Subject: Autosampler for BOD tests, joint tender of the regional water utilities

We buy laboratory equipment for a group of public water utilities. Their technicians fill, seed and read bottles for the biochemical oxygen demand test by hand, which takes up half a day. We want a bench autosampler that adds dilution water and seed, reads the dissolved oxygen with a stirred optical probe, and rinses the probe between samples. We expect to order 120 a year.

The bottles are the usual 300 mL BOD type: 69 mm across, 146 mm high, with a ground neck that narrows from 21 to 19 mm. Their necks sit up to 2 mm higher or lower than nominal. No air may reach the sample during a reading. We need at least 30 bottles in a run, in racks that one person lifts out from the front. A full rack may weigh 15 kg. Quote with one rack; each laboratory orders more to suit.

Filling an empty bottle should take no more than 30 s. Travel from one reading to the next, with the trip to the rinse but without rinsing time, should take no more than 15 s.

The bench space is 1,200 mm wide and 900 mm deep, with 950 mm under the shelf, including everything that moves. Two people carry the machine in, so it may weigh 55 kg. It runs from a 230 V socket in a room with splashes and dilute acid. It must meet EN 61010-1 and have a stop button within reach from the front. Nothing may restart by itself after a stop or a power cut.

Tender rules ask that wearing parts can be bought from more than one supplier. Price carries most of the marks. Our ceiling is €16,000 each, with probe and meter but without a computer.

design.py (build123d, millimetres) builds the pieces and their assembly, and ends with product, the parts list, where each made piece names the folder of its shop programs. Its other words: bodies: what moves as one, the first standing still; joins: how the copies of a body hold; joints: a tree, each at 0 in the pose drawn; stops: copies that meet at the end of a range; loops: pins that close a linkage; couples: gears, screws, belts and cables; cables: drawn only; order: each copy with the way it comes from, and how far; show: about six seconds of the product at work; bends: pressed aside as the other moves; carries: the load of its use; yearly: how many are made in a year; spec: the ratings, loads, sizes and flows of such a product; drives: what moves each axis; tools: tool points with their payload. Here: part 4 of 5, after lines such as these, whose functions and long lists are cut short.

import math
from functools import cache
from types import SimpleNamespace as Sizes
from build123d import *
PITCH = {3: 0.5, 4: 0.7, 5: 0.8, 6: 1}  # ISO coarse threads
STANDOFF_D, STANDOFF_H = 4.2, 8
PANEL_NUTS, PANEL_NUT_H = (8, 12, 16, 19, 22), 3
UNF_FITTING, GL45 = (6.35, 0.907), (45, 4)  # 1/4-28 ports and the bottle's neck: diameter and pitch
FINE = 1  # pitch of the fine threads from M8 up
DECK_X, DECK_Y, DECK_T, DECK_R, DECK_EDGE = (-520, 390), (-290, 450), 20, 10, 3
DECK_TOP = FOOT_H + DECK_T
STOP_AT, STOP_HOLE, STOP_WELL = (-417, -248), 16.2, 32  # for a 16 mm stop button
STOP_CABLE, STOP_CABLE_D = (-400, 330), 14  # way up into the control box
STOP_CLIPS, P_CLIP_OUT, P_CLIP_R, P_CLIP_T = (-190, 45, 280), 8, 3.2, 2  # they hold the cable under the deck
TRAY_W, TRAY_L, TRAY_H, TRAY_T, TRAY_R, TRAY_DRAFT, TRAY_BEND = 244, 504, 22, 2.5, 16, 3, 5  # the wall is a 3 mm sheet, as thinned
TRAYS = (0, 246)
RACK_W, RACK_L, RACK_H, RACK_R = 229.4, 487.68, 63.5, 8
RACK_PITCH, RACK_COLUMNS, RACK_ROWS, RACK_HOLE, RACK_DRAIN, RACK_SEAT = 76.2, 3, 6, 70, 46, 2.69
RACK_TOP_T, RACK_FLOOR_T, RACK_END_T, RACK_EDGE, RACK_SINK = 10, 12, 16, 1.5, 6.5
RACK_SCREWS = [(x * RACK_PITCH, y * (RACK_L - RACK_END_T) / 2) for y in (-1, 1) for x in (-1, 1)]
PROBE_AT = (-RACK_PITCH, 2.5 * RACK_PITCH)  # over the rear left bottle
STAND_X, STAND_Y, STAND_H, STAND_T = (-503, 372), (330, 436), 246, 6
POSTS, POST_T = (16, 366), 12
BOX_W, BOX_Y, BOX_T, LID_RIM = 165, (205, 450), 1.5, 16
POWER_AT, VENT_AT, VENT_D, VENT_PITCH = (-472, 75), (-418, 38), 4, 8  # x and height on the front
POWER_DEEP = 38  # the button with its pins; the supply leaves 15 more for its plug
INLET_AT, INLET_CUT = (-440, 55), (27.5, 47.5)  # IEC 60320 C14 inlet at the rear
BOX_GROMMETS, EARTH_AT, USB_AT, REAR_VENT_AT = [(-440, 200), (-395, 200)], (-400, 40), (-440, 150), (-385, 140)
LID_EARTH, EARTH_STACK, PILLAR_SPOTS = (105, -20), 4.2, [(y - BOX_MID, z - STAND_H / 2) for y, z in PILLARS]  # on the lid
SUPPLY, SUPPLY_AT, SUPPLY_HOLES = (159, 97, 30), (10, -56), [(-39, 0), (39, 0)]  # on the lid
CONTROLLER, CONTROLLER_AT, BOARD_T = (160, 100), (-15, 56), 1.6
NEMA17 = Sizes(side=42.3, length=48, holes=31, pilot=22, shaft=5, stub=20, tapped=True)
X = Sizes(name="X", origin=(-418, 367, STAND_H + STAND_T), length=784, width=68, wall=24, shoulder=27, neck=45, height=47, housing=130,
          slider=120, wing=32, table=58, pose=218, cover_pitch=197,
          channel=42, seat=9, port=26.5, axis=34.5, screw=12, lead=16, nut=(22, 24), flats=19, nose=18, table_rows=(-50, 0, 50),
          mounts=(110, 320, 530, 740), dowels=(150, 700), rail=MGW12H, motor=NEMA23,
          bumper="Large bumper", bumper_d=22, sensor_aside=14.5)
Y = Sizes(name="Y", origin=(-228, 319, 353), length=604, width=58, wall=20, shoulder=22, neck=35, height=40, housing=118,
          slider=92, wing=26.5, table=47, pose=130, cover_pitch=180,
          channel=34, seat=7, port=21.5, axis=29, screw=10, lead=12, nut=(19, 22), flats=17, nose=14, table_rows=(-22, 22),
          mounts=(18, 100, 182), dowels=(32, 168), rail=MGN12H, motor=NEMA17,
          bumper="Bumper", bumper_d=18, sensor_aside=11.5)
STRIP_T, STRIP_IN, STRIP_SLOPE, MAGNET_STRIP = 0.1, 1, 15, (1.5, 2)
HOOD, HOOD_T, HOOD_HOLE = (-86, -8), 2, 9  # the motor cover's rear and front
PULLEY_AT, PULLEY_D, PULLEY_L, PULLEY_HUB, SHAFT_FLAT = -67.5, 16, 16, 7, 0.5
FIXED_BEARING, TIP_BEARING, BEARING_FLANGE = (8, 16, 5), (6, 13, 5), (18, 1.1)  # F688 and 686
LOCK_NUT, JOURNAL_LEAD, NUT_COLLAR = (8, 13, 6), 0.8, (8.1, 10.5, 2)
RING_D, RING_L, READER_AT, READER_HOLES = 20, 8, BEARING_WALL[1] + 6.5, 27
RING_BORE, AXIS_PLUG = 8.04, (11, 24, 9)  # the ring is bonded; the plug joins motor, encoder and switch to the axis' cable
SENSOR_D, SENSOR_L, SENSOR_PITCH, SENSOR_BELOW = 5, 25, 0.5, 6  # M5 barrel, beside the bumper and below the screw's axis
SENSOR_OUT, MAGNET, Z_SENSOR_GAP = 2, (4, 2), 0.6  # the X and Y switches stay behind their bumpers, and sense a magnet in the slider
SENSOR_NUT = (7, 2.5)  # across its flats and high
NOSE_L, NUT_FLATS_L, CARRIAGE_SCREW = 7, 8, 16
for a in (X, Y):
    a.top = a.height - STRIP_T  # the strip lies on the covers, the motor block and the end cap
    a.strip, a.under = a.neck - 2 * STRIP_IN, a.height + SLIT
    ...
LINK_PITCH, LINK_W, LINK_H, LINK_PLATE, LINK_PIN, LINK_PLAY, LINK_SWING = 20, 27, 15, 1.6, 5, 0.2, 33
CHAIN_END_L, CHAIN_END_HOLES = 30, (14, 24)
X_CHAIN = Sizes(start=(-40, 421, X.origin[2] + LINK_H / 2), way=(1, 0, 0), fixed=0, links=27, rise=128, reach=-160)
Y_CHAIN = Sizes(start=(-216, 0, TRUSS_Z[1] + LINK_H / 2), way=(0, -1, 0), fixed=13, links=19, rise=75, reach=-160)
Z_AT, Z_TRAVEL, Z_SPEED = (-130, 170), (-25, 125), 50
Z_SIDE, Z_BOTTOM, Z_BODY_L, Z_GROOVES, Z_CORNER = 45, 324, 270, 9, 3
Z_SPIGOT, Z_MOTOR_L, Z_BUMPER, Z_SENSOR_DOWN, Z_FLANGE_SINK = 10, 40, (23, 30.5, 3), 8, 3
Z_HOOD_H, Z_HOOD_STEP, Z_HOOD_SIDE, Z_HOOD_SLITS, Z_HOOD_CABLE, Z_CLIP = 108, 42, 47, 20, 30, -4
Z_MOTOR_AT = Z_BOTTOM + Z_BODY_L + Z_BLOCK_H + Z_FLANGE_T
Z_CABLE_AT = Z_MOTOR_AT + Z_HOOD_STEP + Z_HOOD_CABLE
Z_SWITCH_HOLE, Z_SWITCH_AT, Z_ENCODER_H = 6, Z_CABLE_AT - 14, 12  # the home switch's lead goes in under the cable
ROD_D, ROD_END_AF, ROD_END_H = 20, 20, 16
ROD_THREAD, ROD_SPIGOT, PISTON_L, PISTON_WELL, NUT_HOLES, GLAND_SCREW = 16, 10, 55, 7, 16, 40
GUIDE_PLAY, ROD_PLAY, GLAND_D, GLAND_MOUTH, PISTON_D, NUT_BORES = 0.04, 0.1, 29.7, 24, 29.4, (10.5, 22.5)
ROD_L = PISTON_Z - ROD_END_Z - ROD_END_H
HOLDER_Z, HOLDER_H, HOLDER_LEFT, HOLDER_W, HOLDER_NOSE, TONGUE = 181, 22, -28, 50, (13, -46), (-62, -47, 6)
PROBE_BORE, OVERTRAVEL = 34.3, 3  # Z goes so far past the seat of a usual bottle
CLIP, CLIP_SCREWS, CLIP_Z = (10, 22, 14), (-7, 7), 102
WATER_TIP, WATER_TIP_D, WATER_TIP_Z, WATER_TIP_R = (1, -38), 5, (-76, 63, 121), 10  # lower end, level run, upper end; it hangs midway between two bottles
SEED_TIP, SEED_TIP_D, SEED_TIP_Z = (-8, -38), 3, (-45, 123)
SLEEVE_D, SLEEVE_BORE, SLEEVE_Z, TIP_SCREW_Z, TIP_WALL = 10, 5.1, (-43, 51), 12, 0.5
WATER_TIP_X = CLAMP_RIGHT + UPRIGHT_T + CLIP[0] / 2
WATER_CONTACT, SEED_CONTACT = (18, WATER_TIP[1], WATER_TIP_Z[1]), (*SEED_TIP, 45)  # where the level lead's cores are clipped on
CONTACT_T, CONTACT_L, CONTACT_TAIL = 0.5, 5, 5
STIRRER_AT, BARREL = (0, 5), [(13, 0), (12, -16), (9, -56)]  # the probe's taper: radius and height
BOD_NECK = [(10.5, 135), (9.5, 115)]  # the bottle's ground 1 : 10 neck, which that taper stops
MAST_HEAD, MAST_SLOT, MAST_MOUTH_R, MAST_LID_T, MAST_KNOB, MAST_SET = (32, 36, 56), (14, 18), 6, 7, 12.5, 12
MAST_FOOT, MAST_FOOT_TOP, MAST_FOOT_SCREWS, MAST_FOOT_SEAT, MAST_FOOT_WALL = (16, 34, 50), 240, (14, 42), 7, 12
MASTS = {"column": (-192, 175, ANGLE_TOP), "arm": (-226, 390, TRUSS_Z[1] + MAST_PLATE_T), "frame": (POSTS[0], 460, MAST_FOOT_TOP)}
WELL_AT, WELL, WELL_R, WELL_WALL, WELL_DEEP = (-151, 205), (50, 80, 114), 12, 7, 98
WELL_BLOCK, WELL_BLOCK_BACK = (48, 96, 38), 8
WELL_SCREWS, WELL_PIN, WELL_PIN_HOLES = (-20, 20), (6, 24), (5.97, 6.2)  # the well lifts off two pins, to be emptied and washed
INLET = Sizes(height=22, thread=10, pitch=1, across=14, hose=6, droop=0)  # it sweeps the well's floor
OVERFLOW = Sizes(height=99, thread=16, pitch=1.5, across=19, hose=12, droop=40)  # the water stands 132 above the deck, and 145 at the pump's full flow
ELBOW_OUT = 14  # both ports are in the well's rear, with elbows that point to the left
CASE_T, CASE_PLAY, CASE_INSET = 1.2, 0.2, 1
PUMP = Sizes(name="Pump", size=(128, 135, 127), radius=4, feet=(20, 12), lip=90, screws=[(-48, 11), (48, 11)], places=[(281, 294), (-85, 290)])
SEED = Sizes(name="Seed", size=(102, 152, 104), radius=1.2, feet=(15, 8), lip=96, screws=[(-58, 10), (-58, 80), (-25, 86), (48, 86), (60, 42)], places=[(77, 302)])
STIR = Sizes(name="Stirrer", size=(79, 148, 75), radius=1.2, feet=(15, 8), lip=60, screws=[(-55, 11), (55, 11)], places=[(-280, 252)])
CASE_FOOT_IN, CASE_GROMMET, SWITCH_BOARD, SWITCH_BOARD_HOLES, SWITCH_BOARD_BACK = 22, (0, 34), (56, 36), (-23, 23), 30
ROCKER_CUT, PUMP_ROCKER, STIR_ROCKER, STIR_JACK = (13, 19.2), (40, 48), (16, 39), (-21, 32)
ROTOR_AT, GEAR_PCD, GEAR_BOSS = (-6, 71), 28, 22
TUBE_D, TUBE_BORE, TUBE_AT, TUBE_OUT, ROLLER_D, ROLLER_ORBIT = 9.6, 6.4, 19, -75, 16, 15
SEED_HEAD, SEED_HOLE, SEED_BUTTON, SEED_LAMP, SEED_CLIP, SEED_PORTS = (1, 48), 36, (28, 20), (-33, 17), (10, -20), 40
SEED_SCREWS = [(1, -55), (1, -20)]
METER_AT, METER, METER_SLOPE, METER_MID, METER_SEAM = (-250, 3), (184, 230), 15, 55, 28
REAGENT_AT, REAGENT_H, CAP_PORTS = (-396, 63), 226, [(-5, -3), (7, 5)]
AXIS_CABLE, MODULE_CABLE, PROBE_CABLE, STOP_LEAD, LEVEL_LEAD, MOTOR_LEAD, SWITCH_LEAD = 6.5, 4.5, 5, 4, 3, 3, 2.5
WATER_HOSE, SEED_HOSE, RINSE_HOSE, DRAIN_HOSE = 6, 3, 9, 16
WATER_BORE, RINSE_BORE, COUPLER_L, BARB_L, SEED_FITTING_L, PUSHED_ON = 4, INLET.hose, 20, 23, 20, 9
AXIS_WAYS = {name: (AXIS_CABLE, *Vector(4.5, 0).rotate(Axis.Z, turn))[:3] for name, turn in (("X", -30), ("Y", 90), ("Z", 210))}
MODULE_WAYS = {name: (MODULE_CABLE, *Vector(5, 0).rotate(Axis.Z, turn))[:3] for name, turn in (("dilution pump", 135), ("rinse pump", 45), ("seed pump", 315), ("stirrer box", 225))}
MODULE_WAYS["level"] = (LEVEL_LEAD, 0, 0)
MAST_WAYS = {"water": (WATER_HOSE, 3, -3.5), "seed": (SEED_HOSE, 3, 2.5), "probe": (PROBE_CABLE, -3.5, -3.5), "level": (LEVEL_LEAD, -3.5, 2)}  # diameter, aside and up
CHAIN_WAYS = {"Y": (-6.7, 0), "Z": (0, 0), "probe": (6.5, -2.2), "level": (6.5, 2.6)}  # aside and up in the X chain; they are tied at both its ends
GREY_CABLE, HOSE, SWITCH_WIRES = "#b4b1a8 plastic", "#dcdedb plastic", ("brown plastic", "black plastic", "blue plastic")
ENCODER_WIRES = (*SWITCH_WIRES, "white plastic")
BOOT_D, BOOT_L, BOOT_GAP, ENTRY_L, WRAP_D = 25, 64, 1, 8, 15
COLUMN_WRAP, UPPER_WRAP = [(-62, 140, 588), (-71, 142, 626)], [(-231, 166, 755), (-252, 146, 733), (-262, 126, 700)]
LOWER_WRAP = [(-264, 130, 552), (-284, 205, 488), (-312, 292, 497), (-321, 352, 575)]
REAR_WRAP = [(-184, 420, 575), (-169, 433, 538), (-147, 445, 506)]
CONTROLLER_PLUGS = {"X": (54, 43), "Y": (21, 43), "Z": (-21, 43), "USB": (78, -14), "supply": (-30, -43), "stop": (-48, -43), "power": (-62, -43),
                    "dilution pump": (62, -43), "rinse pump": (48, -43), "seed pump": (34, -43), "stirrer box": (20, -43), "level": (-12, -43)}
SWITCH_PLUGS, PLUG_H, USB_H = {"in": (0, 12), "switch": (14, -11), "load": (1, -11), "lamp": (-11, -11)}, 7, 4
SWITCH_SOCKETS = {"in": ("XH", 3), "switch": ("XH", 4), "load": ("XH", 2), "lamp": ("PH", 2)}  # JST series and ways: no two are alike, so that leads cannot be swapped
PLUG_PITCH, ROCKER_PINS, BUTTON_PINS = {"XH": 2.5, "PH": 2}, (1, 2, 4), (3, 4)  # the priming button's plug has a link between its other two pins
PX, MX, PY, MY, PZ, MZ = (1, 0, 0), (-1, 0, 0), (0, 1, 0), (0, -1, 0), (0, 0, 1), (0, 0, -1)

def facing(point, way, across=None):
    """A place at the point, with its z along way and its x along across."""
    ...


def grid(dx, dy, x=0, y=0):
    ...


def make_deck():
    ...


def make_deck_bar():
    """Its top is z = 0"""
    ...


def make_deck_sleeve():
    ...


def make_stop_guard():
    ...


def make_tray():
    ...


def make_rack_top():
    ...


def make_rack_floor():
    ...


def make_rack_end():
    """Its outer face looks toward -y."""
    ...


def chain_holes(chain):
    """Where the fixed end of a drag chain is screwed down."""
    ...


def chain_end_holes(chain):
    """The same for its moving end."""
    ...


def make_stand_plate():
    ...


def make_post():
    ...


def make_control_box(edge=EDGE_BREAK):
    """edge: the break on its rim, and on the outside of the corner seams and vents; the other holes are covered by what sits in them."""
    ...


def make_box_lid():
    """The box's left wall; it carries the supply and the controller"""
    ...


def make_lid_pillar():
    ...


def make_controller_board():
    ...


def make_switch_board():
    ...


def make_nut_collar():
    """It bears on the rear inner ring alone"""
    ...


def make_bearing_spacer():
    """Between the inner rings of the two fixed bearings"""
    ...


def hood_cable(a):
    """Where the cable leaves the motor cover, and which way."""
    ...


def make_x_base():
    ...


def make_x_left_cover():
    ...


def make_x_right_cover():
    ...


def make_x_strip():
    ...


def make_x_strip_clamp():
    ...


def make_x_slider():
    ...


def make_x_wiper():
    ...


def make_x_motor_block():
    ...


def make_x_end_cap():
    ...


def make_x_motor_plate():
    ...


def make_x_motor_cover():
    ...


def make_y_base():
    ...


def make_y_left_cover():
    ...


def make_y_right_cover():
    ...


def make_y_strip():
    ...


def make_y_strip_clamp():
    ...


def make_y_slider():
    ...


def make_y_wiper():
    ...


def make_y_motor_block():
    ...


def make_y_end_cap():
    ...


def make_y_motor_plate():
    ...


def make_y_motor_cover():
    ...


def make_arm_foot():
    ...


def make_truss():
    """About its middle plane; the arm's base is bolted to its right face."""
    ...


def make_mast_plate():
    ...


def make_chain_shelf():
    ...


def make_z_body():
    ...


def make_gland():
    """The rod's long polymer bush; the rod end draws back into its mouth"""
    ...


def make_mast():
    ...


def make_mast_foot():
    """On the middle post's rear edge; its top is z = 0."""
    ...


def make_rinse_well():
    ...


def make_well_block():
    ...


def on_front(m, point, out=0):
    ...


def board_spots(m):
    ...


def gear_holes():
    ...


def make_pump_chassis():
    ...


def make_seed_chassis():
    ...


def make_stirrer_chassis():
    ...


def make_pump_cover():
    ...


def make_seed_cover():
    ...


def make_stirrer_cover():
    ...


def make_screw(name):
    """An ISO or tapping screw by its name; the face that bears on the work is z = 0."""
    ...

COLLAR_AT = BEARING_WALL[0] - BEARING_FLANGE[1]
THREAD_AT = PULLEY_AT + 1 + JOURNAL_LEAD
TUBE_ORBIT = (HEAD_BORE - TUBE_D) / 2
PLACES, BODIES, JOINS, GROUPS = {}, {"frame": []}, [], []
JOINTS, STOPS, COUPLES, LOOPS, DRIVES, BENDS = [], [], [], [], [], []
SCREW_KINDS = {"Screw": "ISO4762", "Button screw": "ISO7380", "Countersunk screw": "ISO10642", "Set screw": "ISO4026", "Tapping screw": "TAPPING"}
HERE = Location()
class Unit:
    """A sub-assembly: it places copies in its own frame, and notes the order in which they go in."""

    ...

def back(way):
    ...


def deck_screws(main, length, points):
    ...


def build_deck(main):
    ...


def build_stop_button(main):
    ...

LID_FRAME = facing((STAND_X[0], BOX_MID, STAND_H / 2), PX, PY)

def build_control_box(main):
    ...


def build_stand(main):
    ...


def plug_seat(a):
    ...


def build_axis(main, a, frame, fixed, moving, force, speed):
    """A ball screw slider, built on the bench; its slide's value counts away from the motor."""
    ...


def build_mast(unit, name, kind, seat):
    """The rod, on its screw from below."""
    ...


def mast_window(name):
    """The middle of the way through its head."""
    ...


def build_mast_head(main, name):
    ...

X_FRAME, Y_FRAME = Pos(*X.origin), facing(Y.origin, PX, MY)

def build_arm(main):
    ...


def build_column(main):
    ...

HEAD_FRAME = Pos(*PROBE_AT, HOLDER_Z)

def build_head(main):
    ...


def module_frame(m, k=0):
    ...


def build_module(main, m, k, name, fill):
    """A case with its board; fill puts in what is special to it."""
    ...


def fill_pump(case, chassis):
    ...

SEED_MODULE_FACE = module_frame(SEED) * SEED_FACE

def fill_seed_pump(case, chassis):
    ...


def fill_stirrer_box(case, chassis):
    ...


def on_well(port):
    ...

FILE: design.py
def build_bench(main):
    """What stands on the deck."""
    x, y = WELL_AT
    stand = main.put("Well block", Pos(x, y), way=MY, travel=150)
    deck_screws(main, 25, [(x, y + v) for v in WELL_SCREWS])
    main.screws("Well pin", PZ, [(x, y + v, WELL_BLOCK[2] - WELL_PIN[1] / 2) for v in WELL_SCREWS], join=(stand, "press"))
    well = main.aside("rinse well", Pos(x, y, WELL_BLOCK[2]))
    well.put("Rinse well", HERE, join=(stand, "rests"))
    for piece, port in (("Inlet barb", INLET), ("Drain barb", OVERFLOW)):
        well.put(piece, on_well(port), way=PY)
    main.fit(well)
    tray = main.put("Tray", *[Pos(x, 0) for x in TRAYS], join=("Deck-1", "rests"))
    rack = main.aside("rack", Pos(TRAYS[0], 0, TRAY_T))
    floor = rack.put("Rack floor", HERE)
    rack.put("Rack end", *[Rot(0, 0, turn) * Pos(0, RACK_SCREWS[0][1], RACK_FLOOR_T) for turn in (0, 180)])
    rack.put("Rack top", Pos(0, 0, RACK_H - RACK_TOP_T))
    rack.screws("Screw M5x55", PZ, [(x, y, RACK_H - RACK_SINK) for x, y in RACK_SCREWS])
    main.fit(rack, travel=90)
    JOINS.append([floor, tray, "rests"])
    main.put("BOD bottle", Pos(*PROBE_AT, TRAY_T + RACK_SEAT), travel=90, join=(floor, "rests"))
    meter = [name for piece in ("Meter", "Meter display", "Meter keys") for name in main.place(piece, Pos(*METER_AT))]
    main.step(meter)
    JOINS.append([meter[0], "Deck-1", "rests"])
    main.put("Reagent bottle", Pos(*REAGENT_AT), join=("Deck-1", "rests"))
    main.put("Reagent cap", Pos(*REAGENT_AT, REAGENT_H))


# ---------------------------------------------------------------- drag chains
def chain_pins(bends):
    """Each pin's place along and above the chain's first one, and the heading of the link after it."""
    pins, along, up, heading = [], 0, 0, 0
    for bend in bends:
        heading += bend
        pins.append((along, up, heading))
        along, up = along + LINK_PITCH * math.cos(math.radians(heading)), up + LINK_PITCH * math.sin(math.radians(heading))
    return pins


def chain_bends(chain, travel=0):
    """The angle at each pin with the moving end so far along: a half turn rolls along the links."""
    count = chain.rise * math.pi / 2 / LINK_PITCH
    first = (chain.links - count) / 2
    for _ in range(100):
        bends = [180 / count * max(0, min(k + 1, first + count) - max(k, first)) for k in range(chain.links + 1)]
        along, up, heading = chain_pins(bends)[-1]
        first, count = first + (chain.reach + travel - along) / (2 * LINK_PITCH), count * chain.rise / up
    return bends


def chain_frame(chain):
    return facing(chain.start, PZ, chain.way)


def link_places(chain):
    return [Pos(along, 0, up) * Rot(0, -heading, 0) for along, up, heading in chain_pins(chain_bends(chain))]


def build_chain(main, chain, name, fixed, moving):
    links, bends, (*places, end) = main.aside(name, chain_frame(chain), fixed), chain_bends(chain), link_places(chain)
    links.steps = main.steps
    links.put("Chain start", Pos(-(chain.fixed + 1) * LINK_PITCH, 0), travel=30)
    main.screws("Button screw M3x6", PZ, [(x, y, z + LINK_PLATE) for x, y, z in chain_holes(chain)], 30, fixed)
    for k in range(-chain.fixed, 0):
        links.put("Chain link", Pos(k * LINK_PITCH, 0), in_place="opened")
    before = fixed
    for k, (at, bend) in enumerate(zip(places, bends)):
        link = f"{name} {k + 1}"
        links.put("Chain link", at, body=link, in_place="opened")
        links.joint(link, "hinge", before, link, tuple(at.position), MY, range=(-bend, LINK_SWING - bend), limp=True)
        before = link
    links.put("Chain end", end, body=moving, in_place="opened")
    main.screws("Button screw M3x6", PZ, [(x, y, z + LINK_PLATE) for x, y, z in chain_end_holes(chain)], 30, moving)
    LOOPS.append({"between": [before, moving], "at": links.point(tuple(end.position)), "axis": links.way(PY)})


# ---------------------------------------------------------------- the whole machine
# Thread locker goes on all metal threads of the three axes: set screws, switches, ball nuts, piston, rod and rod end.
MAIN = Unit("machine", Pos(0, 0, DECK_TOP), "frame")
build_deck(MAIN)
build_stop_button(MAIN)
build_control_box(MAIN)
build_stand(MAIN)
MAIN.fit(build_axis(MAIN, X, X_FRAME, "frame", "arm", 60, 450))
MAIN.screws("Screw M4x14", MZ, [(X.origin[0] + u, X.origin[1] + side * X.edge, STAND_H) for u in X.mounts for side in (-1, 1)])
MAIN.put("Mast foot", Pos(POSTS[0], STAND_Y[1], MAST_FOOT_TOP), way=PY)
MAIN.screws("Screw M4x20", PY, [(POSTS[0], STAND_Y[1] + MAST_FOOT_WALL, MAST_FOOT_TOP - z) for z in MAST_FOOT_SCREWS])
build_mast(MAIN, "frame", "Screw", MAST_FOOT_SEAT)
build_module(MAIN, PUMP, 0, "dilution pump", fill_pump)
build_module(MAIN, PUMP, 1, "rinse pump", fill_pump)
build_module(MAIN, SEED, 0, "seed pump", fill_seed_pump)
build_module(MAIN, STIR, 0, "stirrer box", fill_stirrer_box)
MAIN.put("Hose clip", module_frame(SEED) * Pos(*SEED_CLIP, SEED.size[2]), join=("Seed cover-1", "glue"))
build_bench(MAIN)
build_arm(MAIN)
build_column(MAIN)
build_head(MAIN)
for mast in MASTS:
    build_mast_head(MAIN, mast)
MAIN.put("Hose clip", Pos(Z_AT[0], Z_AT[1] + Z_CLIP, Z_MOTOR_AT + Z_HOOD_H) * Rot(0, 0, 90), body="column", join=("Z motor cover-1", "glue"))
build_chain(MAIN, X_CHAIN, "x link", "frame", "arm")
build_chain(MAIN, Y_CHAIN, "y link", "arm", "column")


# ================================================================ cables and hoses
CABLES = []


def on(body, *points, frame=HERE):
    """Points of a cable on one body; a fourth entry fixes its direction there."""
    unit = MAIN.aside("", frame)
    return [(body, unit.point(p[:3]), unit.way(p[3]) if len(p) > 3 else None) for p in points]


def cable(d, finish, *runs):
    stops, through = [stop for run in runs for stop in run], []
    for k, (body, point, way) in enumerate(stops):
        legs = [(Vector(b[1]) - Vector(a[1])).normalized() for a, b in zip(stops[max(k - 1, 0):k + 1], stops[max(k - 1, 0) + 1:k + 2])]
        through.append([body, point, way or [round(v, 3) for v in sum(legs, Vector()).normalized()]])
    CABLES.append({"d": d, "finish": finish, "through": through})


def in_chain(chain, name, fixed, moving, side=0, up=0):
    frame, (*places, end) = chain_frame(chain), link_places(chain)
    run = on(fixed, (-chain.fixed * LINK_PITCH - CHAIN_END_L, side, up, PX), (-10, side, up, PX), frame=frame)
    for k, at in enumerate(places):
        run += on(f"{name} {k + 1}", (LINK_PITCH / 2, side, up, PX), frame=frame * at)
    return run + on(moving, (CHAIN_END_L, side, up, PX), frame=frame * end)


def in_x_chain(line):
    return in_chain(X_CHAIN, "x link", "frame", "arm", *CHAIN_WAYS[line])


def plug(name, way=PZ, aside=0, height=PLUG_H):
    """A plug on the controller"""
    x, y = CONTROLLER_PLUGS[name]
    return on("frame", (CONTROLLER_AT[0] + x + aside, CONTROLLER_AT[1] + y, STANDOFF_H + BOARD_T + height, way), frame=LID_FRAME)


def backward(run):
    return [(body, point, way and list(back(way))) for body, point, way in run[::-1]]


def out_of_box(name):
    """From a plug through its grommet, with slack to draw the lid out by 100"""
    (x, z), (d, left, up) = (BOX_GROMMETS[0], AXIS_WAYS[name]) if name in AXIS_WAYS else (BOX_GROMMETS[1], MODULE_WAYS[name])
    start, grommet = plug(name), [(x - left, BOX_Y[1] + s, z + up, PY) for s in (-6, 4)]
    y = start[0][1][1]
    return start + on("frame", (-388, y + 8, 220 + up) if name in AXIS_WAYS else (-372, y - 8, 118 + up), *grommet)


def wire_control_box():
    def terminal(k, way=MZ):
        return on("frame", (SUPPLY_AT[0] + SUPPLY[0] / 2 - 9, SUPPLY_AT[1] - 39.5 + 9.5 * k, BOX_T + 19.5, way), frame=LID_FRAME)

    (x, z), tabs, stud = INLET_AT, BOX_Y[1] - 32, Vector(EARTH_AT[0], BOX_Y[1] - BOX_T - 2, EARTH_AT[1])
    first_lug, second_lug = stud + (0, 0, 14), stud + (14, -EARTH_STACK, 0)
    cable(2, "brown plastic", on("frame", (x - 7, tabs, z - 15, MY), (-402, 360, 22)), terminal(0))
    cable(2, "blue plastic", on("frame", (x + 7, tabs, z - 15, MY), (-398, 362, 32)), terminal(1))
    cable(2, "green plastic", on("frame", (x, tabs, z - 11, MY), (-424, 402, 58), (-403, 425, 74), (*first_lug, MZ)))
    cable(2, "green plastic", on("frame", (*second_lug, PX), (-368, 415, 42), (-395, 370, 46)), terminal(2))
    cable(2, "green plastic", on("frame", (*second_lug, PX), (-366, 412, 50), (-410, 372, 68), (-462, 402, 72), (-486, 430, 72)), on("frame", (LID_EARTH[0], LID_EARTH[1] - 14, BOX_T + 2, PY), frame=LID_FRAME))
    cable(2.5, "black plastic", terminal(4, PZ), on("frame", (-458, 375, 100), (-456, 320, 126)), plug("supply", MZ, 2))
    cable(2.5, "red plastic", terminal(6, PZ), on("frame", (-460, 368, 112), (-456, 316, 132)), plug("supply", MZ, -2))
    for side in (-1, 1):
        cable(1.6, "red plastic", plug("power", PZ, side * 1.25), on("frame", (-412, 262 + 2 * side, 108), (-452, 256, 80 + 3 * side),
                                                                  (POWER_AT[0] + 4, BOX_Y[0] + POWER_DEEP, POWER_AT[1] + 3 * side, MY)))
    cable(4, "black rubber", plug("USB", PX, height=USB_H), on("frame", (-470, 410, 174, PX), (-448, 385, 186), (-440, 356, 168, MZ), (USB_AT[0], BOX_Y[1] - 28, USB_AT[1], PY)))
    clips = [(STOP_CABLE[0], y + s, -DECK_T - P_CLIP_R, PY) for y in STOP_CLIPS for s in (-5, 5)]
    cable(STOP_LEAD, "black rubber", on("frame", (STOP_AT[0], STOP_AT[1] + 4, -29, PY), *clips, (STOP_CABLE[0], STOP_CABLE[1] - 15, -30, PY),
                                        (*STOP_CABLE, -15, PZ), (*STOP_CABLE, 8, PZ), (-380, 278, 128)), plug("stop", MZ))


def wire_axes():
    """One cable to each axis: four cores for its motor and, in a screen of their own, six for encoder and home switch. It parts in a boot, and at a plug in the motor cover."""
    def boot(body, point, way):
        for side in (way, back(way)):
            MAIN.put("Cable boot", facing(point, side), body=body, in_place="threaded")
        return on(body, *[(*(Vector(point) + Vector(way).normalized() * s), way) for s in (-BOOT_L / 2, BOOT_L / 2)])

    def entry(a, body, frame):
        point, way = hood_cable(a)
        return on(body, *[(*(Vector(point) + Vector(way) * s), back(way)) for s in (ENTRY_L, -HOOD_T - 1)], frame=frame)

    cable(AXIS_CABLE, GREY_CABLE, out_of_box("X"), on("frame", (-470, 478, 180), (-512, 455, 150), (-526, 400, 150)),
          boot("frame", (-526, 367, 210), PZ), on("frame", (-538, 367, 330)), entry(X, "frame", X_FRAME))
    cable(AXIS_CABLE, GREY_CABLE, out_of_box("Y"), on("frame", (-425, 478, 228), (-385, 462, 262), (-320, 414, 256, PX)),
          in_x_chain("Y"), on("arm", (-256, 395, 378), (-263, 368, 337), (-263, 330, 318)),
          boot("arm", (-258, 305, 378), PZ), on("arm", (-232, 318, 434), (-190, 345, 432)), entry(Y, "arm", Y_FRAME))
    cable(AXIS_CABLE, GREY_CABLE, out_of_box("Z"), on("frame", (-415, 486, 220), (-375, 470, 260), (-310, 422, 256, PX)),
          in_x_chain("Z"), on("arm", (-260, 398, 396, MY), (-243, 350, 399), (-219, 318, 396)),
          in_chain(Y_CHAIN, "y link", "arm", "column"), boot("column", (-166, 236, 474), (1, 0, 0.45)),
          on("column", (-100, 230, 520), (-86, 222, 600), (-108, 234, 675), *[(Z_AT[0], Z_AT[1] + Z_HOOD_SIDE / 2 + s, Z_CABLE_AT, MY) for s in (ENTRY_L, -HOOD_T - 1)]))

    # inside the motor covers
    for a, body, frame in ((X, "frame", X_FRAME), (Y, "arm", Y_FRAME)):
        (point, way), (u, v, w) = hood_cable(a), plug_seat(a)
        start, under, side = (*(Vector(point) - Vector(way) * (HOOD_T + 1)), back(way)), a.motor_axis - a.motor.side / 2, AXIS_PLUG[1] / 2
        down = [(-77, -12, 113), (-77, -26, 82, MZ), (-66, -27, 56, PX)] if a is X else []
        cable(4, GREY_CABLE, on(body, start, *down, (u, -side, w + 5, PY), frame=frame))
        cable(MOTOR_LEAD, "black plastic", on(body, (u + AXIS_PLUG[0] / 2, -6, w + 4, PX), (-26, -6, under, PZ), frame=frame))
        for k, colour in enumerate(ENCODER_WIRES, -1):
            cable(1, colour, on(body, (u + AXIS_PLUG[0] / 2, k - 2, w + 2, PX), (READER_AT + k, -14, a.axis + 5), (READER_AT + 2 * k - 1, -8.5, a.floor + 10, MZ), frame=frame))
        for k, colour in enumerate(SWITCH_WIRES, -1):
            tail = (SENSOR_OUT - SENSOR_L, a.sensor[0] + k, a.sensor[1], PX)
            cable(1, colour, on(body, (u + AXIS_PLUG[0] / 2, 8 + k, w + 4, PX), (-33, 12 + k, a.top + 1), (-30, 15 + k, a.axis + 3, MZ), tail, frame=frame))
    column, wall, top, side = Pos(*Z_AT), Z_HOOD_SIDE / 2, Z_MOTOR_AT + Z_MOTOR_L, AXIS_PLUG[0] / 2
    seat = top + Z_ENCODER_H
    cable(4, GREY_CABLE, on("column", (0, wall - HOOD_T - 1, Z_CABLE_AT, MY), (0, 8, Z_CABLE_AT + 2), (0, 0, seat + AXIS_PLUG[2], MZ), frame=column))
    cable(MOTOR_LEAD, "black plastic", on("column", (-AXIS_PLUG[1] / 2, 0, seat + 4, MX), (-19, 0, top, MZ), frame=column))
    for k, colour in enumerate(ENCODER_WIRES, -1):
        cable(1, colour, on("column", (k - 5, side, seat + 3, PY), (k - 5, 16, top + 9, MZ), frame=column))
    switch = (0, PISTON_D / 2 + Z_SENSOR_GAP + SENSOR_L, Z_BOTTOM + Z_BODY_L - Z_SENSOR_DOWN, PY)
    cable(SWITCH_LEAD, GREY_CABLE, on("column", switch, (4, 54, 606, PZ), (2, 46, Z_SWITCH_AT - 16), *[(0, wall + s, Z_SWITCH_AT, MY) for s in (4, -HOOD_T - 2)],
                                      (0, side, seat + 5, MY), frame=column))


def wire_module(m, k, name, lane):
    """Its cable from the control box, and the leads inside"""
    frame, rear, board = module_frame(m, k), m.size[1] / 2 - CASE_INSET, board_spots(m)[0][1]
    x, z = m.places[k][0], CASE_GROMMET[1]

    def socket(which, way=PZ, aside=0):
        return (SWITCH_PLUGS[which][0] + aside, board + SWITCH_PLUGS[which][1], STANDOFF_H + BOARD_T + PLUG_H, way)

    def wires(which, via, end, apart, pins=(1, 2)):
        series, ways = SWITCH_SOCKETS[which]
        for k, (pin, colour) in enumerate(zip(pins, ("black plastic", "red plastic", "white plastic"))):
            side, aside = k - (len(pins) - 1) / 2, (pin - (ways + 1) / 2) * PLUG_PITCH[series]
            cable(1.5, colour, on("frame", socket(which, PZ, aside), *[(p[0] + 2 * side, *p[1:]) for p in via], (end[0] + apart * side, *end[1:], MY), frame=frame))

    sag = [((x - 380) / 2, 490 + lane, 20)] if m is not STIR else []
    cable(MODULE_CABLE, "black rubber", out_of_box(name), on("frame", (-375, 482 + lane, 150), *sag, (x - 45, 492, 28)),
          on("frame", (0, rear + 6, z, MY), (0, rear - 4, z, MY), socket("in", MZ), frame=frame))
    if m is PUMP:
        wires("load", [(-2, 42, 45, PZ)], (ROTOR_AT[0], on_front(m, ROTOR_AT, -CASE_T - 96)[1], ROTOR_AT[1]), 24)
        wires("switch", [(30, 0, 42)], on_front(m, PUMP_ROCKER, -20), 4, ROCKER_PINS)
    elif m is SEED:
        wires("load", [(0, 46, 34, PZ)], on_front(m, SEED_HEAD, -CASE_T - 108), 12)
        wires("switch", [(28, 16, 30)], on_front(m, SEED_BUTTON, -20), 4, BUTTON_PINS)
        wires("lamp", [(-30, 16, 30)], on_front(m, SEED_LAMP, -18), 3)
    else:
        wires("load", [(-12, 0, 36)], on_front(m, STIR_JACK, -18), 4)
        wires("switch", [(15, 5, 39, MY)], on_front(m, STIR_ROCKER, -20), 4, ROCKER_PINS)


def slot(mast, way, side, up):
    """Through a mast's head."""
    x, y, z = mast_window(mast)
    return on(mast, *[(x + way[0] * s, y + side, z + up, way) for s in (-MAST_HEAD[0] / 2, MAST_HEAD[0] / 2)])


def shifted(points, side, up):
    return [(x + up, y + side, z) for x, y, z in points]


def bundle(line, belly, bulge=0):
    """From the wrap beside the column, over two masts, to the wrap over the rail; each line has its own belly between the wraps.

    Between the masts they are 690 long at least, where the end of the Y stroke takes 640."""
    d, side, up = MAST_WAYS[line]
    clip = [(Z_AT[0] + s, Z_AT[1] + Z_CLIP + side, Z_MOTOR_AT + Z_HOOD_H + 12 + up, MX) for s in (7, -7)]
    return (on("column", *shifted(COLUMN_WRAP, side, up), (-90 + up + bulge, 140 + side, 692 + bulge), *clip) + slot("column", MX, side, up)
            + on("column", *shifted(UPPER_WRAP, side, -up), (-265 - up - belly, 112 + side - belly, 630), *shifted(LOWER_WRAP[:2], side, -up))
            + on("arm", *shifted(LOWER_WRAP[2:], side, -up), (-294 - up, 378 + side, 655)) + slot("arm", PX, side, up) + on("arm", (-183 + up, 396 + side, 660, (0, 0.25, -1)), *shifted(REAR_WRAP[:1], side, up)))


def lay_hoses():
    def pushed_on(body, tip, way, frame=HERE):
        """A hose's end over a barb or a tube; hoses are drawn without their bore"""
        return on(body, (*(Vector(tip) - Vector(way) * PUSHED_ON), way), (*tip, way), frame=frame)

    def pump_end(k, side):
        x, y, z = on_front(PUMP, ROTOR_AT, TUBE_AT)
        return pushed_on("frame", (x + TUBE_OUT - COUPLER_L, y, z + side * TUBE_ORBIT), MX, module_frame(PUMP, k))

    def seed_port(side, *reaches):
        return on("frame", *[(side * s, 0, 15, (side, 0, 0)) for s in reaches], frame=SEED_MODULE_FACE)

    def seed_clip(side):
        return on("frame", *[(SEED_CLIP[0] + side, SEED_CLIP[1] + s, SEED.size[2] + 12, MY) for s in (7, -7)], frame=module_frame(SEED))

    def barb(port):
        return pushed_on("frame", (BARB_L, 0, ELBOW_OUT), PX, Pos(*WELL_AT, WELL_BLOCK[2]) * on_well(port))

    def to_mast(line):
        """A hose's loop for the X stroke is gripped in both heads: 420 long, where the stroke's ends take 405, it stays 12 above the drag chain even if it hangs limp."""
        d, side, up = MAST_WAYS[line]
        return on("arm", *shifted(REAR_WRAP[1:], side, up)) + on("frame", (-112 + up, 455 + side, 472 + up), (-76, 459 + side, 467 + up), (-52 - up, 460 + side, 492), (-40 - up, 460 + side, 528 + up)) + slot("frame", PX, side, up)

    def to_chain(line):
        """A cable leaves the wrap, and goes down into the X chain's moving end and through it."""
        up, (aside, lower), bend = MAST_WAYS[line][2], CHAIN_WAYS[line], 24
        x, y, z = Vector(X_CHAIN.start) + (X_CHAIN.reach - CHAIN_END_L, aside, X_CHAIN.rise + bend)
        down = [(-186, 420 + up, 525), (x + 2 * bend - lower, y, z + 3 * bend, MZ)]
        return on("arm", *down, (x, y, z + bend + lower, MX), (x - bend - lower, y, z, MZ)) + backward(in_x_chain(line))

    def at_head(*points):
        return on("head", *points, frame=HEAD_FRAME)

    cable(WATER_HOSE, HOSE, pushed_on("head", (WATER_TIP_X, 0, WATER_TIP_Z[2]), PZ, HEAD_FRAME), on("head", (-46, 212, 378)), on("column", (-60, 205, 480)), bundle("water", 0),
          to_mast("water"), on("frame", (72, 462, 490), (94, 462, 330), (90, 440, 190), (85, 390, 128)), seed_clip(-3),
          on("frame", (110, 310, 128), (150, 280, 108)), backward(pump_end(0, 1)))
    cable(SEED_HOSE, "white plastic", at_head((*SEED_TIP, SEED_TIP_Z[1], PZ)), on("head", (-48, 155, 368), (10, 155, 425)), on("column", (22, 150, 500), (-20, 145, 555)),
          bundle("seed", 24), to_mast("seed"), on("frame", (105, 462, 512), (178, 460, 380), (165, 445, 215), (105, 400, 135)), seed_clip(3),
          on("frame", (104, 315, 124), (114, 292, 96)), backward(seed_port(1, 4, 30)))
    cable(SEED_HOSE + 2, HOSE, at_head((*SEED_TIP, SEED_TIP_Z[1] - PUSHED_ON, PZ), (SEED_TIP[0] + 1, SEED_TIP[1], SEED_TIP_Z[1] + PUSHED_ON)))  # a sleeve joins tube and tip
    cable(PROBE_CABLE, "black rubber", on("probe", (3, 0, HOLDER_H + 107, PZ), frame=HEAD_FRAME), on("head", (-55, 185, 352), (-22, 178, 405)), on("column", (-15, 170, 475), (-42, 155, 548)),
          bundle("probe", 6, 12), to_chain("probe"),
          on("frame", (-104, 440, 256), (-132, 458, 215), (-150, 456, 100), (-176, 420, 40), (-200, 330, 30), (-222, 190, 38), (-230, METER_AT[1] + METER[1] / 2, 45, MY)))
    fork = (34, -46, WATER_TIP_Z[1] - 4)  # the level lead comes down beside the water tip and parts here, one core to each tip's contact
    cable(LEVEL_LEAD, GREY_CABLE, at_head((*fork, PX), (44, -30, 70), (40, -16, CLIP_Z), (30, -24, 143)), on("head", (-80, 141, 403), (-54, 125, 455)),
          on("column", (-36, 119, 514)), bundle("level", 18), to_chain("level"), on("frame", (-130, 429, 260), (-290, 431, 254, MX), (-345, 472, 248), (-385, 494, 230), (-397, 478, 207)), backward(out_of_box("level")))
    for middle, d, via in ((Vector(WATER_CONTACT) + (CONTACT_L / 2, 0, 0), WATER_TIP_D, (25, -52, 61)), (Vector(SEED_CONTACT) + (0, 0, CONTACT_L / 2), SEED_TIP_D, (2, -52, 51))):
        cable(1.2, GREY_CABLE, at_head((*fork, MX), via, (*(middle - Vector(0, d / 2 + CONTACT_TAIL, 0)), PY)))
    cable(3, "black rubber", on("frame", (-240, METER_AT[1] + METER[1] / 2, 45, PY), (-270, 170, 20)), on("frame", (*on_front(STIR, STIR_JACK, 2), PY), frame=module_frame(STIR)))
    for body, points in (("column", COLUMN_WRAP), ("column", UPPER_WRAP), ("column", LOWER_WRAP[:2]), ("arm", LOWER_WRAP[2:]), ("arm", REAR_WRAP)):
        cable(WRAP_D, "black plastic", on(body, *points))

    # the seed's suction hose is stretched over its barb; three of the others go over the deck's edges, to carboys under the bench
    x, y = REAGENT_AT
    cable(WATER_HOSE, HOSE, on("frame", (x - 5, y - 3, 12, PZ), (x - 5, y - 3, 290, PZ), (-400, 100, 338), (-425, 150, 266), (-425, 170, 170), (-350, 185, 110), (-228, 228, 20),
                               (-170, 276, 5, PX), (-20, 272, 5), (18, 282, 13)), backward(seed_port(-1, 10 + SEED_FITTING_L - PUSHED_ON, 10 + SEED_FITTING_L)))
    cable(RINSE_HOSE, HOSE, pump_end(1, 1), on("frame", (-210, 274, 109), (-234, 267, 84, MZ), (-210, 260, 58)), backward(barb(INLET)))
    cable(RINSE_HOSE, HOSE, pump_end(1, -1), on("frame", (-216, 272, 42), (-236, 240, 11), (-300, 203, 6), (-445, 172, 6), (-515, 140, 8), (-560, 80, -38)))
    cable(DRAIN_HOSE, HOSE, barb(OVERFLOW), on("frame", (-205, 246, 92), (-250, 196, 52), (-335, 163, 14), (-445, 150, 9), (-508, 113, 11), (-548, 48, -35)))
    cable(WATER_HOSE, HOSE, pump_end(0, -1), on("frame", (150, 305, 40, PY), (165, 440, 10), (170, 500, -40)))


wire_control_box()
wire_axes()
wire_module(PUMP, 0, "dilution pump", 1)
wire_module(PUMP, 1, "rinse pump", 3.5)
wire_module(SEED, 0, "seed pump", 6)
wire_module(STIR, 0, "stirrer box", 8)
lay_hoses()


def travel(start, end, seconds):
    """X and Y move together, eased in and out, and the chains roll with them."""
    steps, count = [], round(seconds * 10)
    for k in range(1, count + 1):
        share = (1 - math.cos(math.pi * k / count)) / 2
        x, y = (a + (b - a) * share for a, b in zip(start, end))
        move = {"x": x, "y": y}
        for name, chain, along in (("x link", X_CHAIN, x), ("y link", Y_CHAIN, y)):
            bends = list(zip(chain_bends(chain, along), chain_bends(chain)))[:-1]
            move.update({f"{name} {n + 1}": now - drawn for n, (now, drawn) in enumerate(bends)})
        steps.append({"move": move, "seconds": 0.1, "steady": True})
    return steps


def plunge(start, end, **more):
    return {"move": {"z": end, **more}, "seconds": abs(end - start) / Z_SPEED, "steady": True}


LIFT, FILL, DIP = 55, 3, -23  # the tips clear bottles and well; the seed tip stands at the neck's top; 30 of the barrel and 19 of the seed tip are under the rinse water
TAPER = (BARREL[1][1] - BARREL[2][1]) / (BARREL[1][0] - BARREL[2][0])
SEATED = TRAY_T + RACK_SEAT + BOD_NECK[0][1] - (HOLDER_Z + BARREL[2][1] + (BOD_NECK[0][0] - BARREL[2][0]) * TAPER)  # the probe stops the bottle's neck
DOSE = (-(WATER_TIP[0] + SLEEVE_D / 2 + SEED_TIP[0] - SEED_TIP_D / 2) / 2, WATER_TIP[1])  # both tips in the middle of the neck
RINSE = (WELL_AT[0] - PROBE_AT[0], PROBE_AT[1] - WELL_AT[1] - 15)
LAST_PLACE = ((RACK_COLUMNS - 1) * RACK_PITCH, (RACK_ROWS - 1) * RACK_PITCH)
READ = SEATED - OVERTRAVEL
SHOW = [plunge(0, SEATED), plunge(SEATED, READ, float=OVERTRAVEL),  # it sets the probe down in the bottle's neck
        {"move": {"stirrer": 1440}, "seconds": 0.4, "steady": True},  # stirs and reads
        plunge(READ, SEATED, float=0), plunge(SEATED, LIFT), *travel((0, 0), DOSE, 0.3), plunge(LIFT, FILL),
        {"move": {"dilution pump": 840}, "seconds": 0.5, "steady": True},  # tops it up, until the water meets the seed tip
        plunge(FILL, LIFT), *travel(DOSE, RINSE, 0.4), plunge(LIFT, DIP),
        {"move": {"rinse pump": 840, "stirrer": 3240}, "seconds": 0.5, "steady": True},  # rinses probe and tips
        plunge(DIP, LIFT), *travel(RINSE, LAST_PLACE, 1.6)]  # and goes on to the last place


# ================================================================ pieces
ALUMINIUM, EXTRUSION, SHEET, STAINLESS, ACETAL = "aluminium 6061-T6", "aluminium 6063-T6", "steel DC01", "stainless steel 304", "acetal (POM)"
BRIGHT, BLUE, WHITE, GREY, BLACK = "aluminium", "#14427e paint", "white paint", "#a9abab plastic", "black plastic"
MADE = {  # material and finish
    ("HDPE", "#f6f3ec plastic"): ["Deck"],
    ("HDPE", "#eeeadb plastic"): ["Rack top", "Rack floor", "Rack end"],
    ("ABS", "#d3d0df plastic"): ["Tray"],
    ("PP", "#f1f0ea plastic"): ["Rinse well"],
    ("PA12", "#e8b21c plastic"): ["Stop guard"],
    ("PA12", GREY): ["X wiper", "Y wiper", "X motor cover", "Y motor cover", "Z motor cover"],
    (ACETAL, "white plastic"): ["Mast head", "Mast lid", "Gland", "Tip clip"],
    (ACETAL, BLACK): ["Tip sleeve"],
    (SHEET, BLUE): ["Control box", "Box lid"],
    (SHEET, WHITE): [f"{m.name} {part}" for m in (PUMP, SEED, STIR) for part in ("chassis", "cover")],
    (ALUMINIUM, BLUE): ["Stand plate", "Post", "Mast foot", "Arm foot", "Truss", "Mast plate", "Chain shelf", "Spacer", "Z plate", "Chain angle"],
    (EXTRUSION, BRIGHT): ["Z body", *[f"{n} {part}" for n in "XY" for part in ("base", "left cover", "right cover")]],
    (ALUMINIUM, BRIGHT): ["Z block", "Z flange", "Piston", "Tip plate", "Probe holder", "Probe clamp", "Upright", "Well block", "Lid pillar",
                          "Guide bracket", "Deck bar", "Deck sleeve",
                          *[f"{n} {part}" for n in "XY" for part in ("slider", "motor block", "end cap", "motor plate")]],
    ("stainless spring steel 301", "stainless steel"): ["X strip", "Y strip"],  # rolled hard, and so magnetic
    (STAINLESS, "stainless steel"): ["Rod", "Rod end", "Guide rod", "Mast", "X strip clamp", "Y strip clamp"],
    ("stainless steel 316", "stainless steel"): ["Water tip", "Seed tip"],
    ("FR4", "green plastic"): ["Controller board", "Switch board"],
    ("stainless steel 303", "stainless steel"): ["Nut collar", "Bearing spacer"],
}


def thread(male, d, pitch, start, end):
    return {"male": male, "d": d, "pitch": pitch, "from": start, "to": end}


def tapped(d, points, z0, z1):
    return [thread(False, d, PITCH[d], (x, y, z0), (x, y, z1)) for x, y in points]


def barrel(d, pitch, length, male=True):
    """A thread on the piece's axis, from z = 0."""
    return [thread(male, d, pitch, (0, 0, 0), (0, 0, length))]


def bought(name, material, finish, grams, threads=(), **more):
    return {"bought": name, "material": material, "finish": finish, "grams": grams, **({"threads": threads} if threads else {}), **more}


def axis_pieces(a, motor_name, motor_grams, rail_grams, carriage_grams):
    n, rail, m = a.name, f"profile rail {a.rail.width} x {a.rail_length} with two long carriages", a.motor
    screw = f"rolled ball screw {a.screw} x {a.lead} with round nut and spanner flats, ends machined"
    return {
        f"{n} rail": bought(rail, "steel", "steel", rail_grams),
        f"{n} carriage": bought(rail, "steel", "steel", carriage_grams, tapped(3, grid(a.rail.holes, a.rail.holes), a.rail.top, a.rail.top - a.rail.deep)),
        f"{n} ball screw": bought(screw, "steel", "steel", round(0.0056 * a.screw**2 * (a.length + 70)), [thread(True, 8, FINE, (0, 0, THREAD_AT), (0, 0, COLLAR_AT))]),
        f"{n} ball nut": bought(screw, "steel", "steel", 4 * a.screw, barrel(a.nose, FINE, -NOSE_L)),
        f"{n} motor": bought(motor_name, "steel", "black paint", 0.75 * motor_grams, tapped(3, grid(m.holes, m.holes), 0, -4.5) if m.tapped else ()),
        f"{n} motor shaft": bought(motor_name, "steel", "steel", 0.25 * motor_grams),
        f"{n} motor pulley": pulley_piece(m.shaft),
        f"{n} magnet strip": bought(f"flexible magnet strip {MAGNET_STRIP[0]} x {MAGNET_STRIP[1]}, {a.length} long", "PVC", BLACK, round(0.011 * a.length)),
    }


def pulley_piece(bore):
    height = PULLEY_HUB / 2 + 0.5
    return bought(f"timing pulley GT2, 20 teeth, {PULLEY_L} long, bore {bore}", "aluminium", "aluminium", 6, [thread(False, 3, PITCH[3], (PULLEY_D / 2, 0, height), (bore / 2, 0, height))])


def panel_nut(d, pitch):
    return bought(f"panel nut M{d} x {pitch}", "brass", "nickel", d / 5, barrel(d, pitch, PANEL_NUT_H, False))

Z_DRIVE, PROBE = "stepper motor 42 mm 0.45 N m with lead screw Tr8 x 2, nut and encoder", "optical oxygen probe with stirrer motor, 24 V 0.05 A"
GEAR_MOTOR, PUMP_HEAD = "planetary gear motor 36 mm, 24 V 1.2 A, 300 rpm", "peristaltic pump head, three rollers"
SEED_PUMP, OXYGEN_METER, CHAIN = "ceramic piston pump, 24 V 0.3 A", "bench oxygen meter, 9 V", "drag chain 15 x 27, pitch 20"
STOP_BUTTON, FLANGED = "emergency stop button 16 mm, two NC contacts, 24 V 3 A", "flanged ball bearing F688 2Z"
BOUGHT = {
    **{piece: {"bought": f"{SCREW_KINDS[kind]} {size}", "finish": "stainless steel"} for piece in PLACES for kind, _, size in [piece.rpartition(" ")] if kind in SCREW_KINDS},
    "Clinch nut M4": {"bought": "CLINCH M4"},
    "Clinch nut M5": {"bought": "CLINCH M5"},
    "Clinch nut M6": {"bought": "CLINCH M6"},
    "Standoff": {"bought": "STANDOFF M3x8"},
    "Earth stud": {"bought": "STUD M4x12"},
    "Pillar stud": {"bought": "STUD M4x12", "finish": BLUE},
    "Earth nut": {"bought": "ISO4032 M4"},
    "Lock nut": bought("thin self-locking nut M8 x 1", "steel", "zinc steel", 4, barrel(LOCK_NUT[0], FINE, LOCK_NUT[2], False)),
    "Dowel": {"bought": "ISO2338 3x12"},
    "Well pin": {"bought": "ISO2338 6x24", "finish": "stainless steel"},
    "Foot 20": {"bought": "FOOT 20x12"},
    "Foot 15": {"bought": "FOOT 15x8"},
    "Tip bearing outer ring": {"bought": "BEARING 686"},
    "Tip bearing inner ring": {"bought": "BEARING 686"},
    "Fixed bearing outer ring": bought(FLANGED, "steel", "steel", 3),
    "Fixed bearing inner ring": bought(FLANGED, "steel", "steel", 1.5),
    "Thumb screw": bought("knurled thumb screw M5 x 20", "steel", BLACK, 6, barrel(5, PITCH[5], -20)),
    "Deck foot": bought("rubber foot 38 x 25 with steel washer", "rubber", "black rubber", 28),
    **axis_pieces(X, "stepper motor 56 x 51, 1 N m, 2.8 A, 1.8 mH, shaft 6.35 x 21", 620, 1160, 103),
    **axis_pieces(Y, "stepper motor 42 x 48, 0.55 N m, 2.5 A, 1.5 mH, shaft 5 x 20", 370, 390, 54),
    "Driven pulley": pulley_piece(TIP_BEARING[0]),
    "Belt": bought("timing belt GT2, 158 x 6", "rubber", "black rubber", 1.2, flexible=True),
    "Pole ring": bought("magnetised pole ring 8 x 20 x 8", "steel", "blackened steel", 12),
    "Encoder reader": bought("magnetic encoder read head, 5 V, open collector", "PA6", BLACK, 3),
    "Home switch": bought("magnetic proximity switch M5 x 0.5, 24 V NPN", "stainless steel", "stainless steel", 4, barrel(SENSOR_D, SENSOR_PITCH, -SENSOR_L)),
    "Z home switch": bought("inductive proximity switch M5 x 0.5, range 2.5, 24 V NPN", "stainless steel", "stainless steel", 4, barrel(SENSOR_D, SENSOR_PITCH, -SENSOR_L)),
    "Magnet": bought("neodymium magnet 4 x 2", "steel", "nickel", 0.2),
    "Switch nut": bought("thin nut M5 x 0.5", "brass", "nickel", 0.5, barrel(SENSOR_D, SENSOR_PITCH, SENSOR_NUT[1], False)),
    "Large bumper": bought("polyurethane bumper ring 13.5 x 22 x 7", "rubber", "black rubber", 2),
    "Bumper": bought("polyurethane bumper ring 13.5 x 18 x 7", "rubber", "black rubber", 1),
    "Z bumper": bought("rubber bumper ring 23 x 30.5 x 3", "rubber", "black rubber", 1),
    "Z motor": bought(Z_DRIVE, "steel", "black paint", 220, [t for z0, z1 in ((0, -4.5), (-Z_MOTOR_L, 5 - Z_MOTOR_L)) for t in tapped(3, grid(NEMA17.holes, NEMA17.holes), z0, z1)]),
    "Lead screw": bought(Z_DRIVE, "stainless steel", "stainless steel", 120),
    "Lead nut": bought(Z_DRIVE, "brass", "brass", 14),
    "Z encoder": bought(Z_DRIVE, "ABS", BLACK, 15),
    "Guide bush": bought("wrapped PTFE bush 10 x 12 x 15", "steel", "bronze", 4),
    "Chain link": bought(CHAIN, "PA6", BLACK, 3),
    "Chain start": bought(CHAIN, "PA6", BLACK, 4),
    "Chain end": bought(CHAIN, "PA6", BLACK, 4),
    "Hose clip": bought("self-adhesive ring clip 18", "PA6", "#7d7a72 plastic", 4),
    "Power supply": bought("enclosed power supply 230 V to 24 V, 150 W", "aluminium", "aluminium", 480, tapped(3, SUPPLY_HOLES, 0, 3.5)),
    "Mains inlet": bought("IEC C14 inlet with switch and slow 2 A fuse, 250 V", "PA6", BLACK, 28),
    "Power button": bought("latching push button 19 mm, 24 V 3 A", "stainless steel", "stainless steel", 18, barrel(19, FINE, -12)),
    "USB socket": bought("USB panel socket 22 mm", "PA6", BLACK, 12, barrel(22, FINE, -12)),
    "Prime button": bought("push button 12 mm, 24 V 2 A", "stainless steel", "stainless steel", 7, barrel(12, FINE, -12)),
    "Power lamp": bought("LED signal lamp 8 mm, 24 V", "brass", "chrome", 3, barrel(8, 0.75, -12)),
    "Stirrer socket": bought("DC panel socket 12 mm", "PA6", BLACK, 4, barrel(12, FINE, -12)),
    "Rocker switch": bought("rocker switch on-off-on, 24 V 6 A", "PA6", BLACK, 5),
    "Stop button": bought(STOP_BUTTON, "PA6", BLACK, 12, barrel(16, FINE, -9.5)),
    "Stop mushroom": bought(STOP_BUTTON, "PA6", "#c8201e plastic", 5),
    **{f"Panel nut M{d}": panel_nut(d, FINE if d > 8 else 0.75) for d in PANEL_NUTS},
    "Axis grommet": bought("split rubber grommet for a hole of 25, three ways", "rubber", "black rubber", 3),
    "Module grommet": bought("split rubber grommet for a hole of 25, five ways", "rubber", "black rubber", 3),
    "Mast grommet": bought("split rubber grommet 14 x 19, 16 long, four ways", "rubber", "white rubber", 4),
    "P clip": bought("P clip for a cable of 4", "PA6", BLACK, 0.5),
    "Floor grommet": bought("rubber grommet for a hole of 10 in 1.5 sheet", "rubber", "black rubber", 0.5),
    "Case grommet": bought("rubber grommet for a hole of 10 in 1.2 sheet", "rubber", "black rubber", 0.5),
    "Cable entry": bought("strain relief grommet for a hole of 9", "rubber", "#77756e rubber", 1),
    "Cable boot": bought("rubber boot for a screened 10-pole in-line plug", "rubber", "#77756e rubber", 6),
    "Washer M5": bought("large washer ISO 7093 M5", "stainless steel", "stainless steel", 1.5),
    "Toothed washer": bought("toothed lock washer DIN 6798 M4", "steel", "zinc steel", 0.2),
    "Ring terminal": bought("ring terminal M4", "copper", "tin", 1),
    "Slide pad": bought("self-adhesive nylon slide pad 6 x 24 x 2", "PA6", "white plastic", 0.3),
    "Axis plug": bought("latching 10-pole plug and socket, 5 A, on an adhesive base", "PA6", BLACK, 4),
    "Switch grommet": bought("rubber grommet for a hole of 6 in a wall of 2", "rubber", "black rubber", 0.2),
    **{f"{name} contact": bought(f"spring contact clip for a tube of {d}, with crimp tail", "stainless spring steel 301", "stainless steel", 0.3, flexible=True)
       for name, d in (("Water", WATER_TIP_D), ("Seed", SEED_TIP_D))},
    "Gear motor": bought(GEAR_MOTOR, "steel", "steel", 367, tapped(3, [(x - ROTOR_AT[0], y - ROTOR_AT[1]) for x, y in gear_holes()], 0, -7)),
    "Gear motor shaft": bought(GEAR_MOTOR, "steel", "steel", 11),
    "Pump head": bought(PUMP_HEAD, "PC", "clear", 85),
    "Pump rotor": bought(PUMP_HEAD, "steel", "zinc steel", 110),
    "Pump tube": bought("pump tube 6.4 x 9.6", "TPE", "#dcc08a plastic", 9, tube=TUBE_D),
    **{f"{name} coupler": bought(f"barbed hose coupler {TUBE_BORE} to {bore}", "PP", "white plastic", 2) for name, bore in (("Water", WATER_BORE), ("Rinse", RINSE_BORE))},
    **{f"{name} barb": bought(f"hose elbow M{port.thread} x {port.pitch} for {port.hose} mm hose", "PP", "white plastic", port.hose / 2, barrel(port.thread, port.pitch, -WELL_WALL))
       for name, port in (("Inlet", INLET), ("Drain", OVERFLOW))},
    "Seed barb": bought(f"adapter 1/4-28 to a barb for {WATER_BORE} mm hose", "PEEK", "#b9a58c plastic", 1, barrel(*UNF_FITTING, -6)),
    "Seed pump": bought(SEED_PUMP, "aluminium", BLUE, 560, tapped(4, SEED_SCREWS, CASE_T, CASE_T + 8)),
    "Seed pump head": bought(SEED_PUMP, "PVDF", BLACK, 25, [thread(False, *UNF_FITTING, (side * 10, 0, 15), (side * 4, 0, 15)) for side in (-1, 1)]),
    "Seed fitting": bought("flangeless tube fitting 1/4-28", "PEEK", "#b9a58c plastic", 1.5, barrel(*UNF_FITTING, -6)),
    "Probe body": bought(PROBE, "ABS", BLACK, 170),
    "Probe barrel": bought(PROBE, "ABS", "#55585c plastic", 40),
    "Stirrer shaft": bought(PROBE, "stainless steel", "stainless steel", 1),
    "Stirrer paddle": bought("stirrer paddle for the oxygen probe", "acetal", BLACK, 0.5),
    "Meter": bought(OXYGEN_METER, "ABS", "#4a4c55 plastic", 950),
    "Meter display": bought(OXYGEN_METER, "glass", "#66705f plastic", 40),
    "Meter keys": bought(OXYGEN_METER, "PET", "#22243f plastic", 10),
    "BOD bottle": bought("BOD bottle 300 mL", "glass", "clear", 230, prop=True),
    "Reagent bottle": bought("laboratory bottle 1 L, GL45", "glass", "clear", 560, [thread(True, *GL45, (0, 0, REAGENT_H - 21), (0, 0, REAGENT_H))]),
    "Reagent cap": bought("screw cap GL45 with two ports", "PP", "#1c46c0 plastic", 16, barrel(*GL45, -21, False)),
}
PIECES = {piece: {"folder": piece.lower().replace(" ", "_"), "material": material, "finish": finish} for (material, finish), pieces in MADE.items() for piece in pieces}
PIECES["Piston"]["threads"] = [thread(True, ROD_THREAD, FINE, (0, 0, -2), (0, 0, -ROD_SPIGOT))]
PIECES["Rod end"]["threads"] = [thread(True, ROD_THREAD, FINE, (0, 0, ROD_END_H + 2), (0, 0, ROD_END_H + ROD_SPIGOT))]
PIECES["Rod"]["threads"] = [thread(False, ROD_THREAD, FINE, (0, 0, z), (0, 0, z + way * (ROD_SPIGOT + 2))) for z, way in ((0, 1), (ROD_L, -1))]
PIECES["X strip"]["flexible"] = PIECES["Y strip"]["flexible"] = True


def copies(piece, shape):
    return [at * shape for at in PLACES[piece]]


def screws(piece):
    return copies(piece, make_screw(BOUGHT[piece]["bought"]))


if __name__ == "__main__":
    assembly = Compound(children=[
        *copies("Deck", make_deck()),  # Deck
        *copies("Deck bar", make_deck_bar()),  # Deck bar
        *copies("Deck sleeve", make_deck_sleeve()),  # Deck sleeve
        *copies("Stop guard", make_stop_guard()),  # Stop guard
        *copies("Control box", make_control_box()),  # Control box
        *copies("Lid pillar", make_lid_pillar()),  # Lid pillar
        *copies("Box lid", make_box_lid()),  # Box lid
        *copies("Controller board", make_controller_board()),  # Controller board
        *copies("Post", make_post()),  # Post
        *copies("Stand plate", make_stand_plate()),  # Stand plate
        *copies("X base", make_x_base()),  # X base
        *copies("X left cover", make_x_left_cover()),  # X left cover
        *copies("X right cover", make_x_right_cover()),  # X right cover
        *copies("X motor block", make_x_motor_block()),  # X motor block
        *copies("X slider", make_x_slider()),  # X slider
        *copies("X end cap", make_x_end_cap()),  # X end cap
        *copies("X motor plate", make_x_motor_plate()),  # X motor plate
        *copies("X strip", make_x_strip()),  # X strip
        *copies("X strip clamp", make_x_strip_clamp()),  # X strip clamp
        *copies("Bearing spacer", make_bearing_spacer()),  # Bearing spacer
        *copies("Nut collar", make_nut_collar()),  # Nut collar
        *copies("X wiper", make_x_wiper()),  # X wiper
        *copies("X motor cover", make_x_motor_cover()),  # X motor cover
        *copies("Mast foot", make_mast_foot()),  # Mast foot
        *copies("Mast", make_mast()),  # Mast
        *copies("Pump chassis", make_pump_chassis()),  # Pump chassis
        *copies("Switch board", make_switch_board()),  # Switch board
        *copies("Pump cover", make_pump_cover()),  # Pump cover
        *copies("Seed chassis", make_seed_chassis()),  # Seed chassis
        *copies("Seed cover", make_seed_cover()),  # Seed cover
        *copies("Stirrer chassis", make_stirrer_chassis()),  # Stirrer chassis
        *copies("Stirrer cover", make_stirrer_cover()),  # Stirrer cover
        *copies("Well block", make_well_block()),  # Well block
        *copies("Rinse well", make_rinse_well()),  # Rinse well
        *copies("Tray", make_tray()),  # Tray
        *copies("Rack floor", make_rack_floor()),  # Rack floor
        *copies("Rack end", make_rack_end()),  # Rack end
        *copies("Rack top", make_rack_top()),  # Rack top
        *copies("Truss", make_truss()),  # Truss
        *copies("Arm foot", make_arm_foot()),  # Arm foot
        *copies("Y base", make_y_base()),  # Y base
        *copies("Y left cover", make_y_left_cover()),  # Y left cover
        *copies("Y right cover", make_y_right_cover()),  # Y right cover
        *copies("Y motor block", make_y_motor_block()),  # Y motor block
        *copies("Y slider", make_y_slider()),  # Y slider
        *copies("Y end cap", make_y_end_cap()),  # Y end cap
        *copies("Y motor plate", make_y_motor_plate()),  # Y motor plate
        *copies("Y strip", make_y_strip()),  # Y strip
        *copies("Y strip clamp", make_y_strip_clamp()),  # Y strip clamp
        *copies("Y wiper", make_y_wiper()),  # Y wiper
        *copies("Y motor cover", make_y_motor_cover()),  # Y motor cover
        *copies("Mast plate", make_mast_plate()),  # Mast plate
        *copies("Chain shelf", make_chain_shelf()),  # Chain shelf
        *copies("Z body", make_z_body()),  # Z body
        *copies("Gland", make_gland()),  # Gland
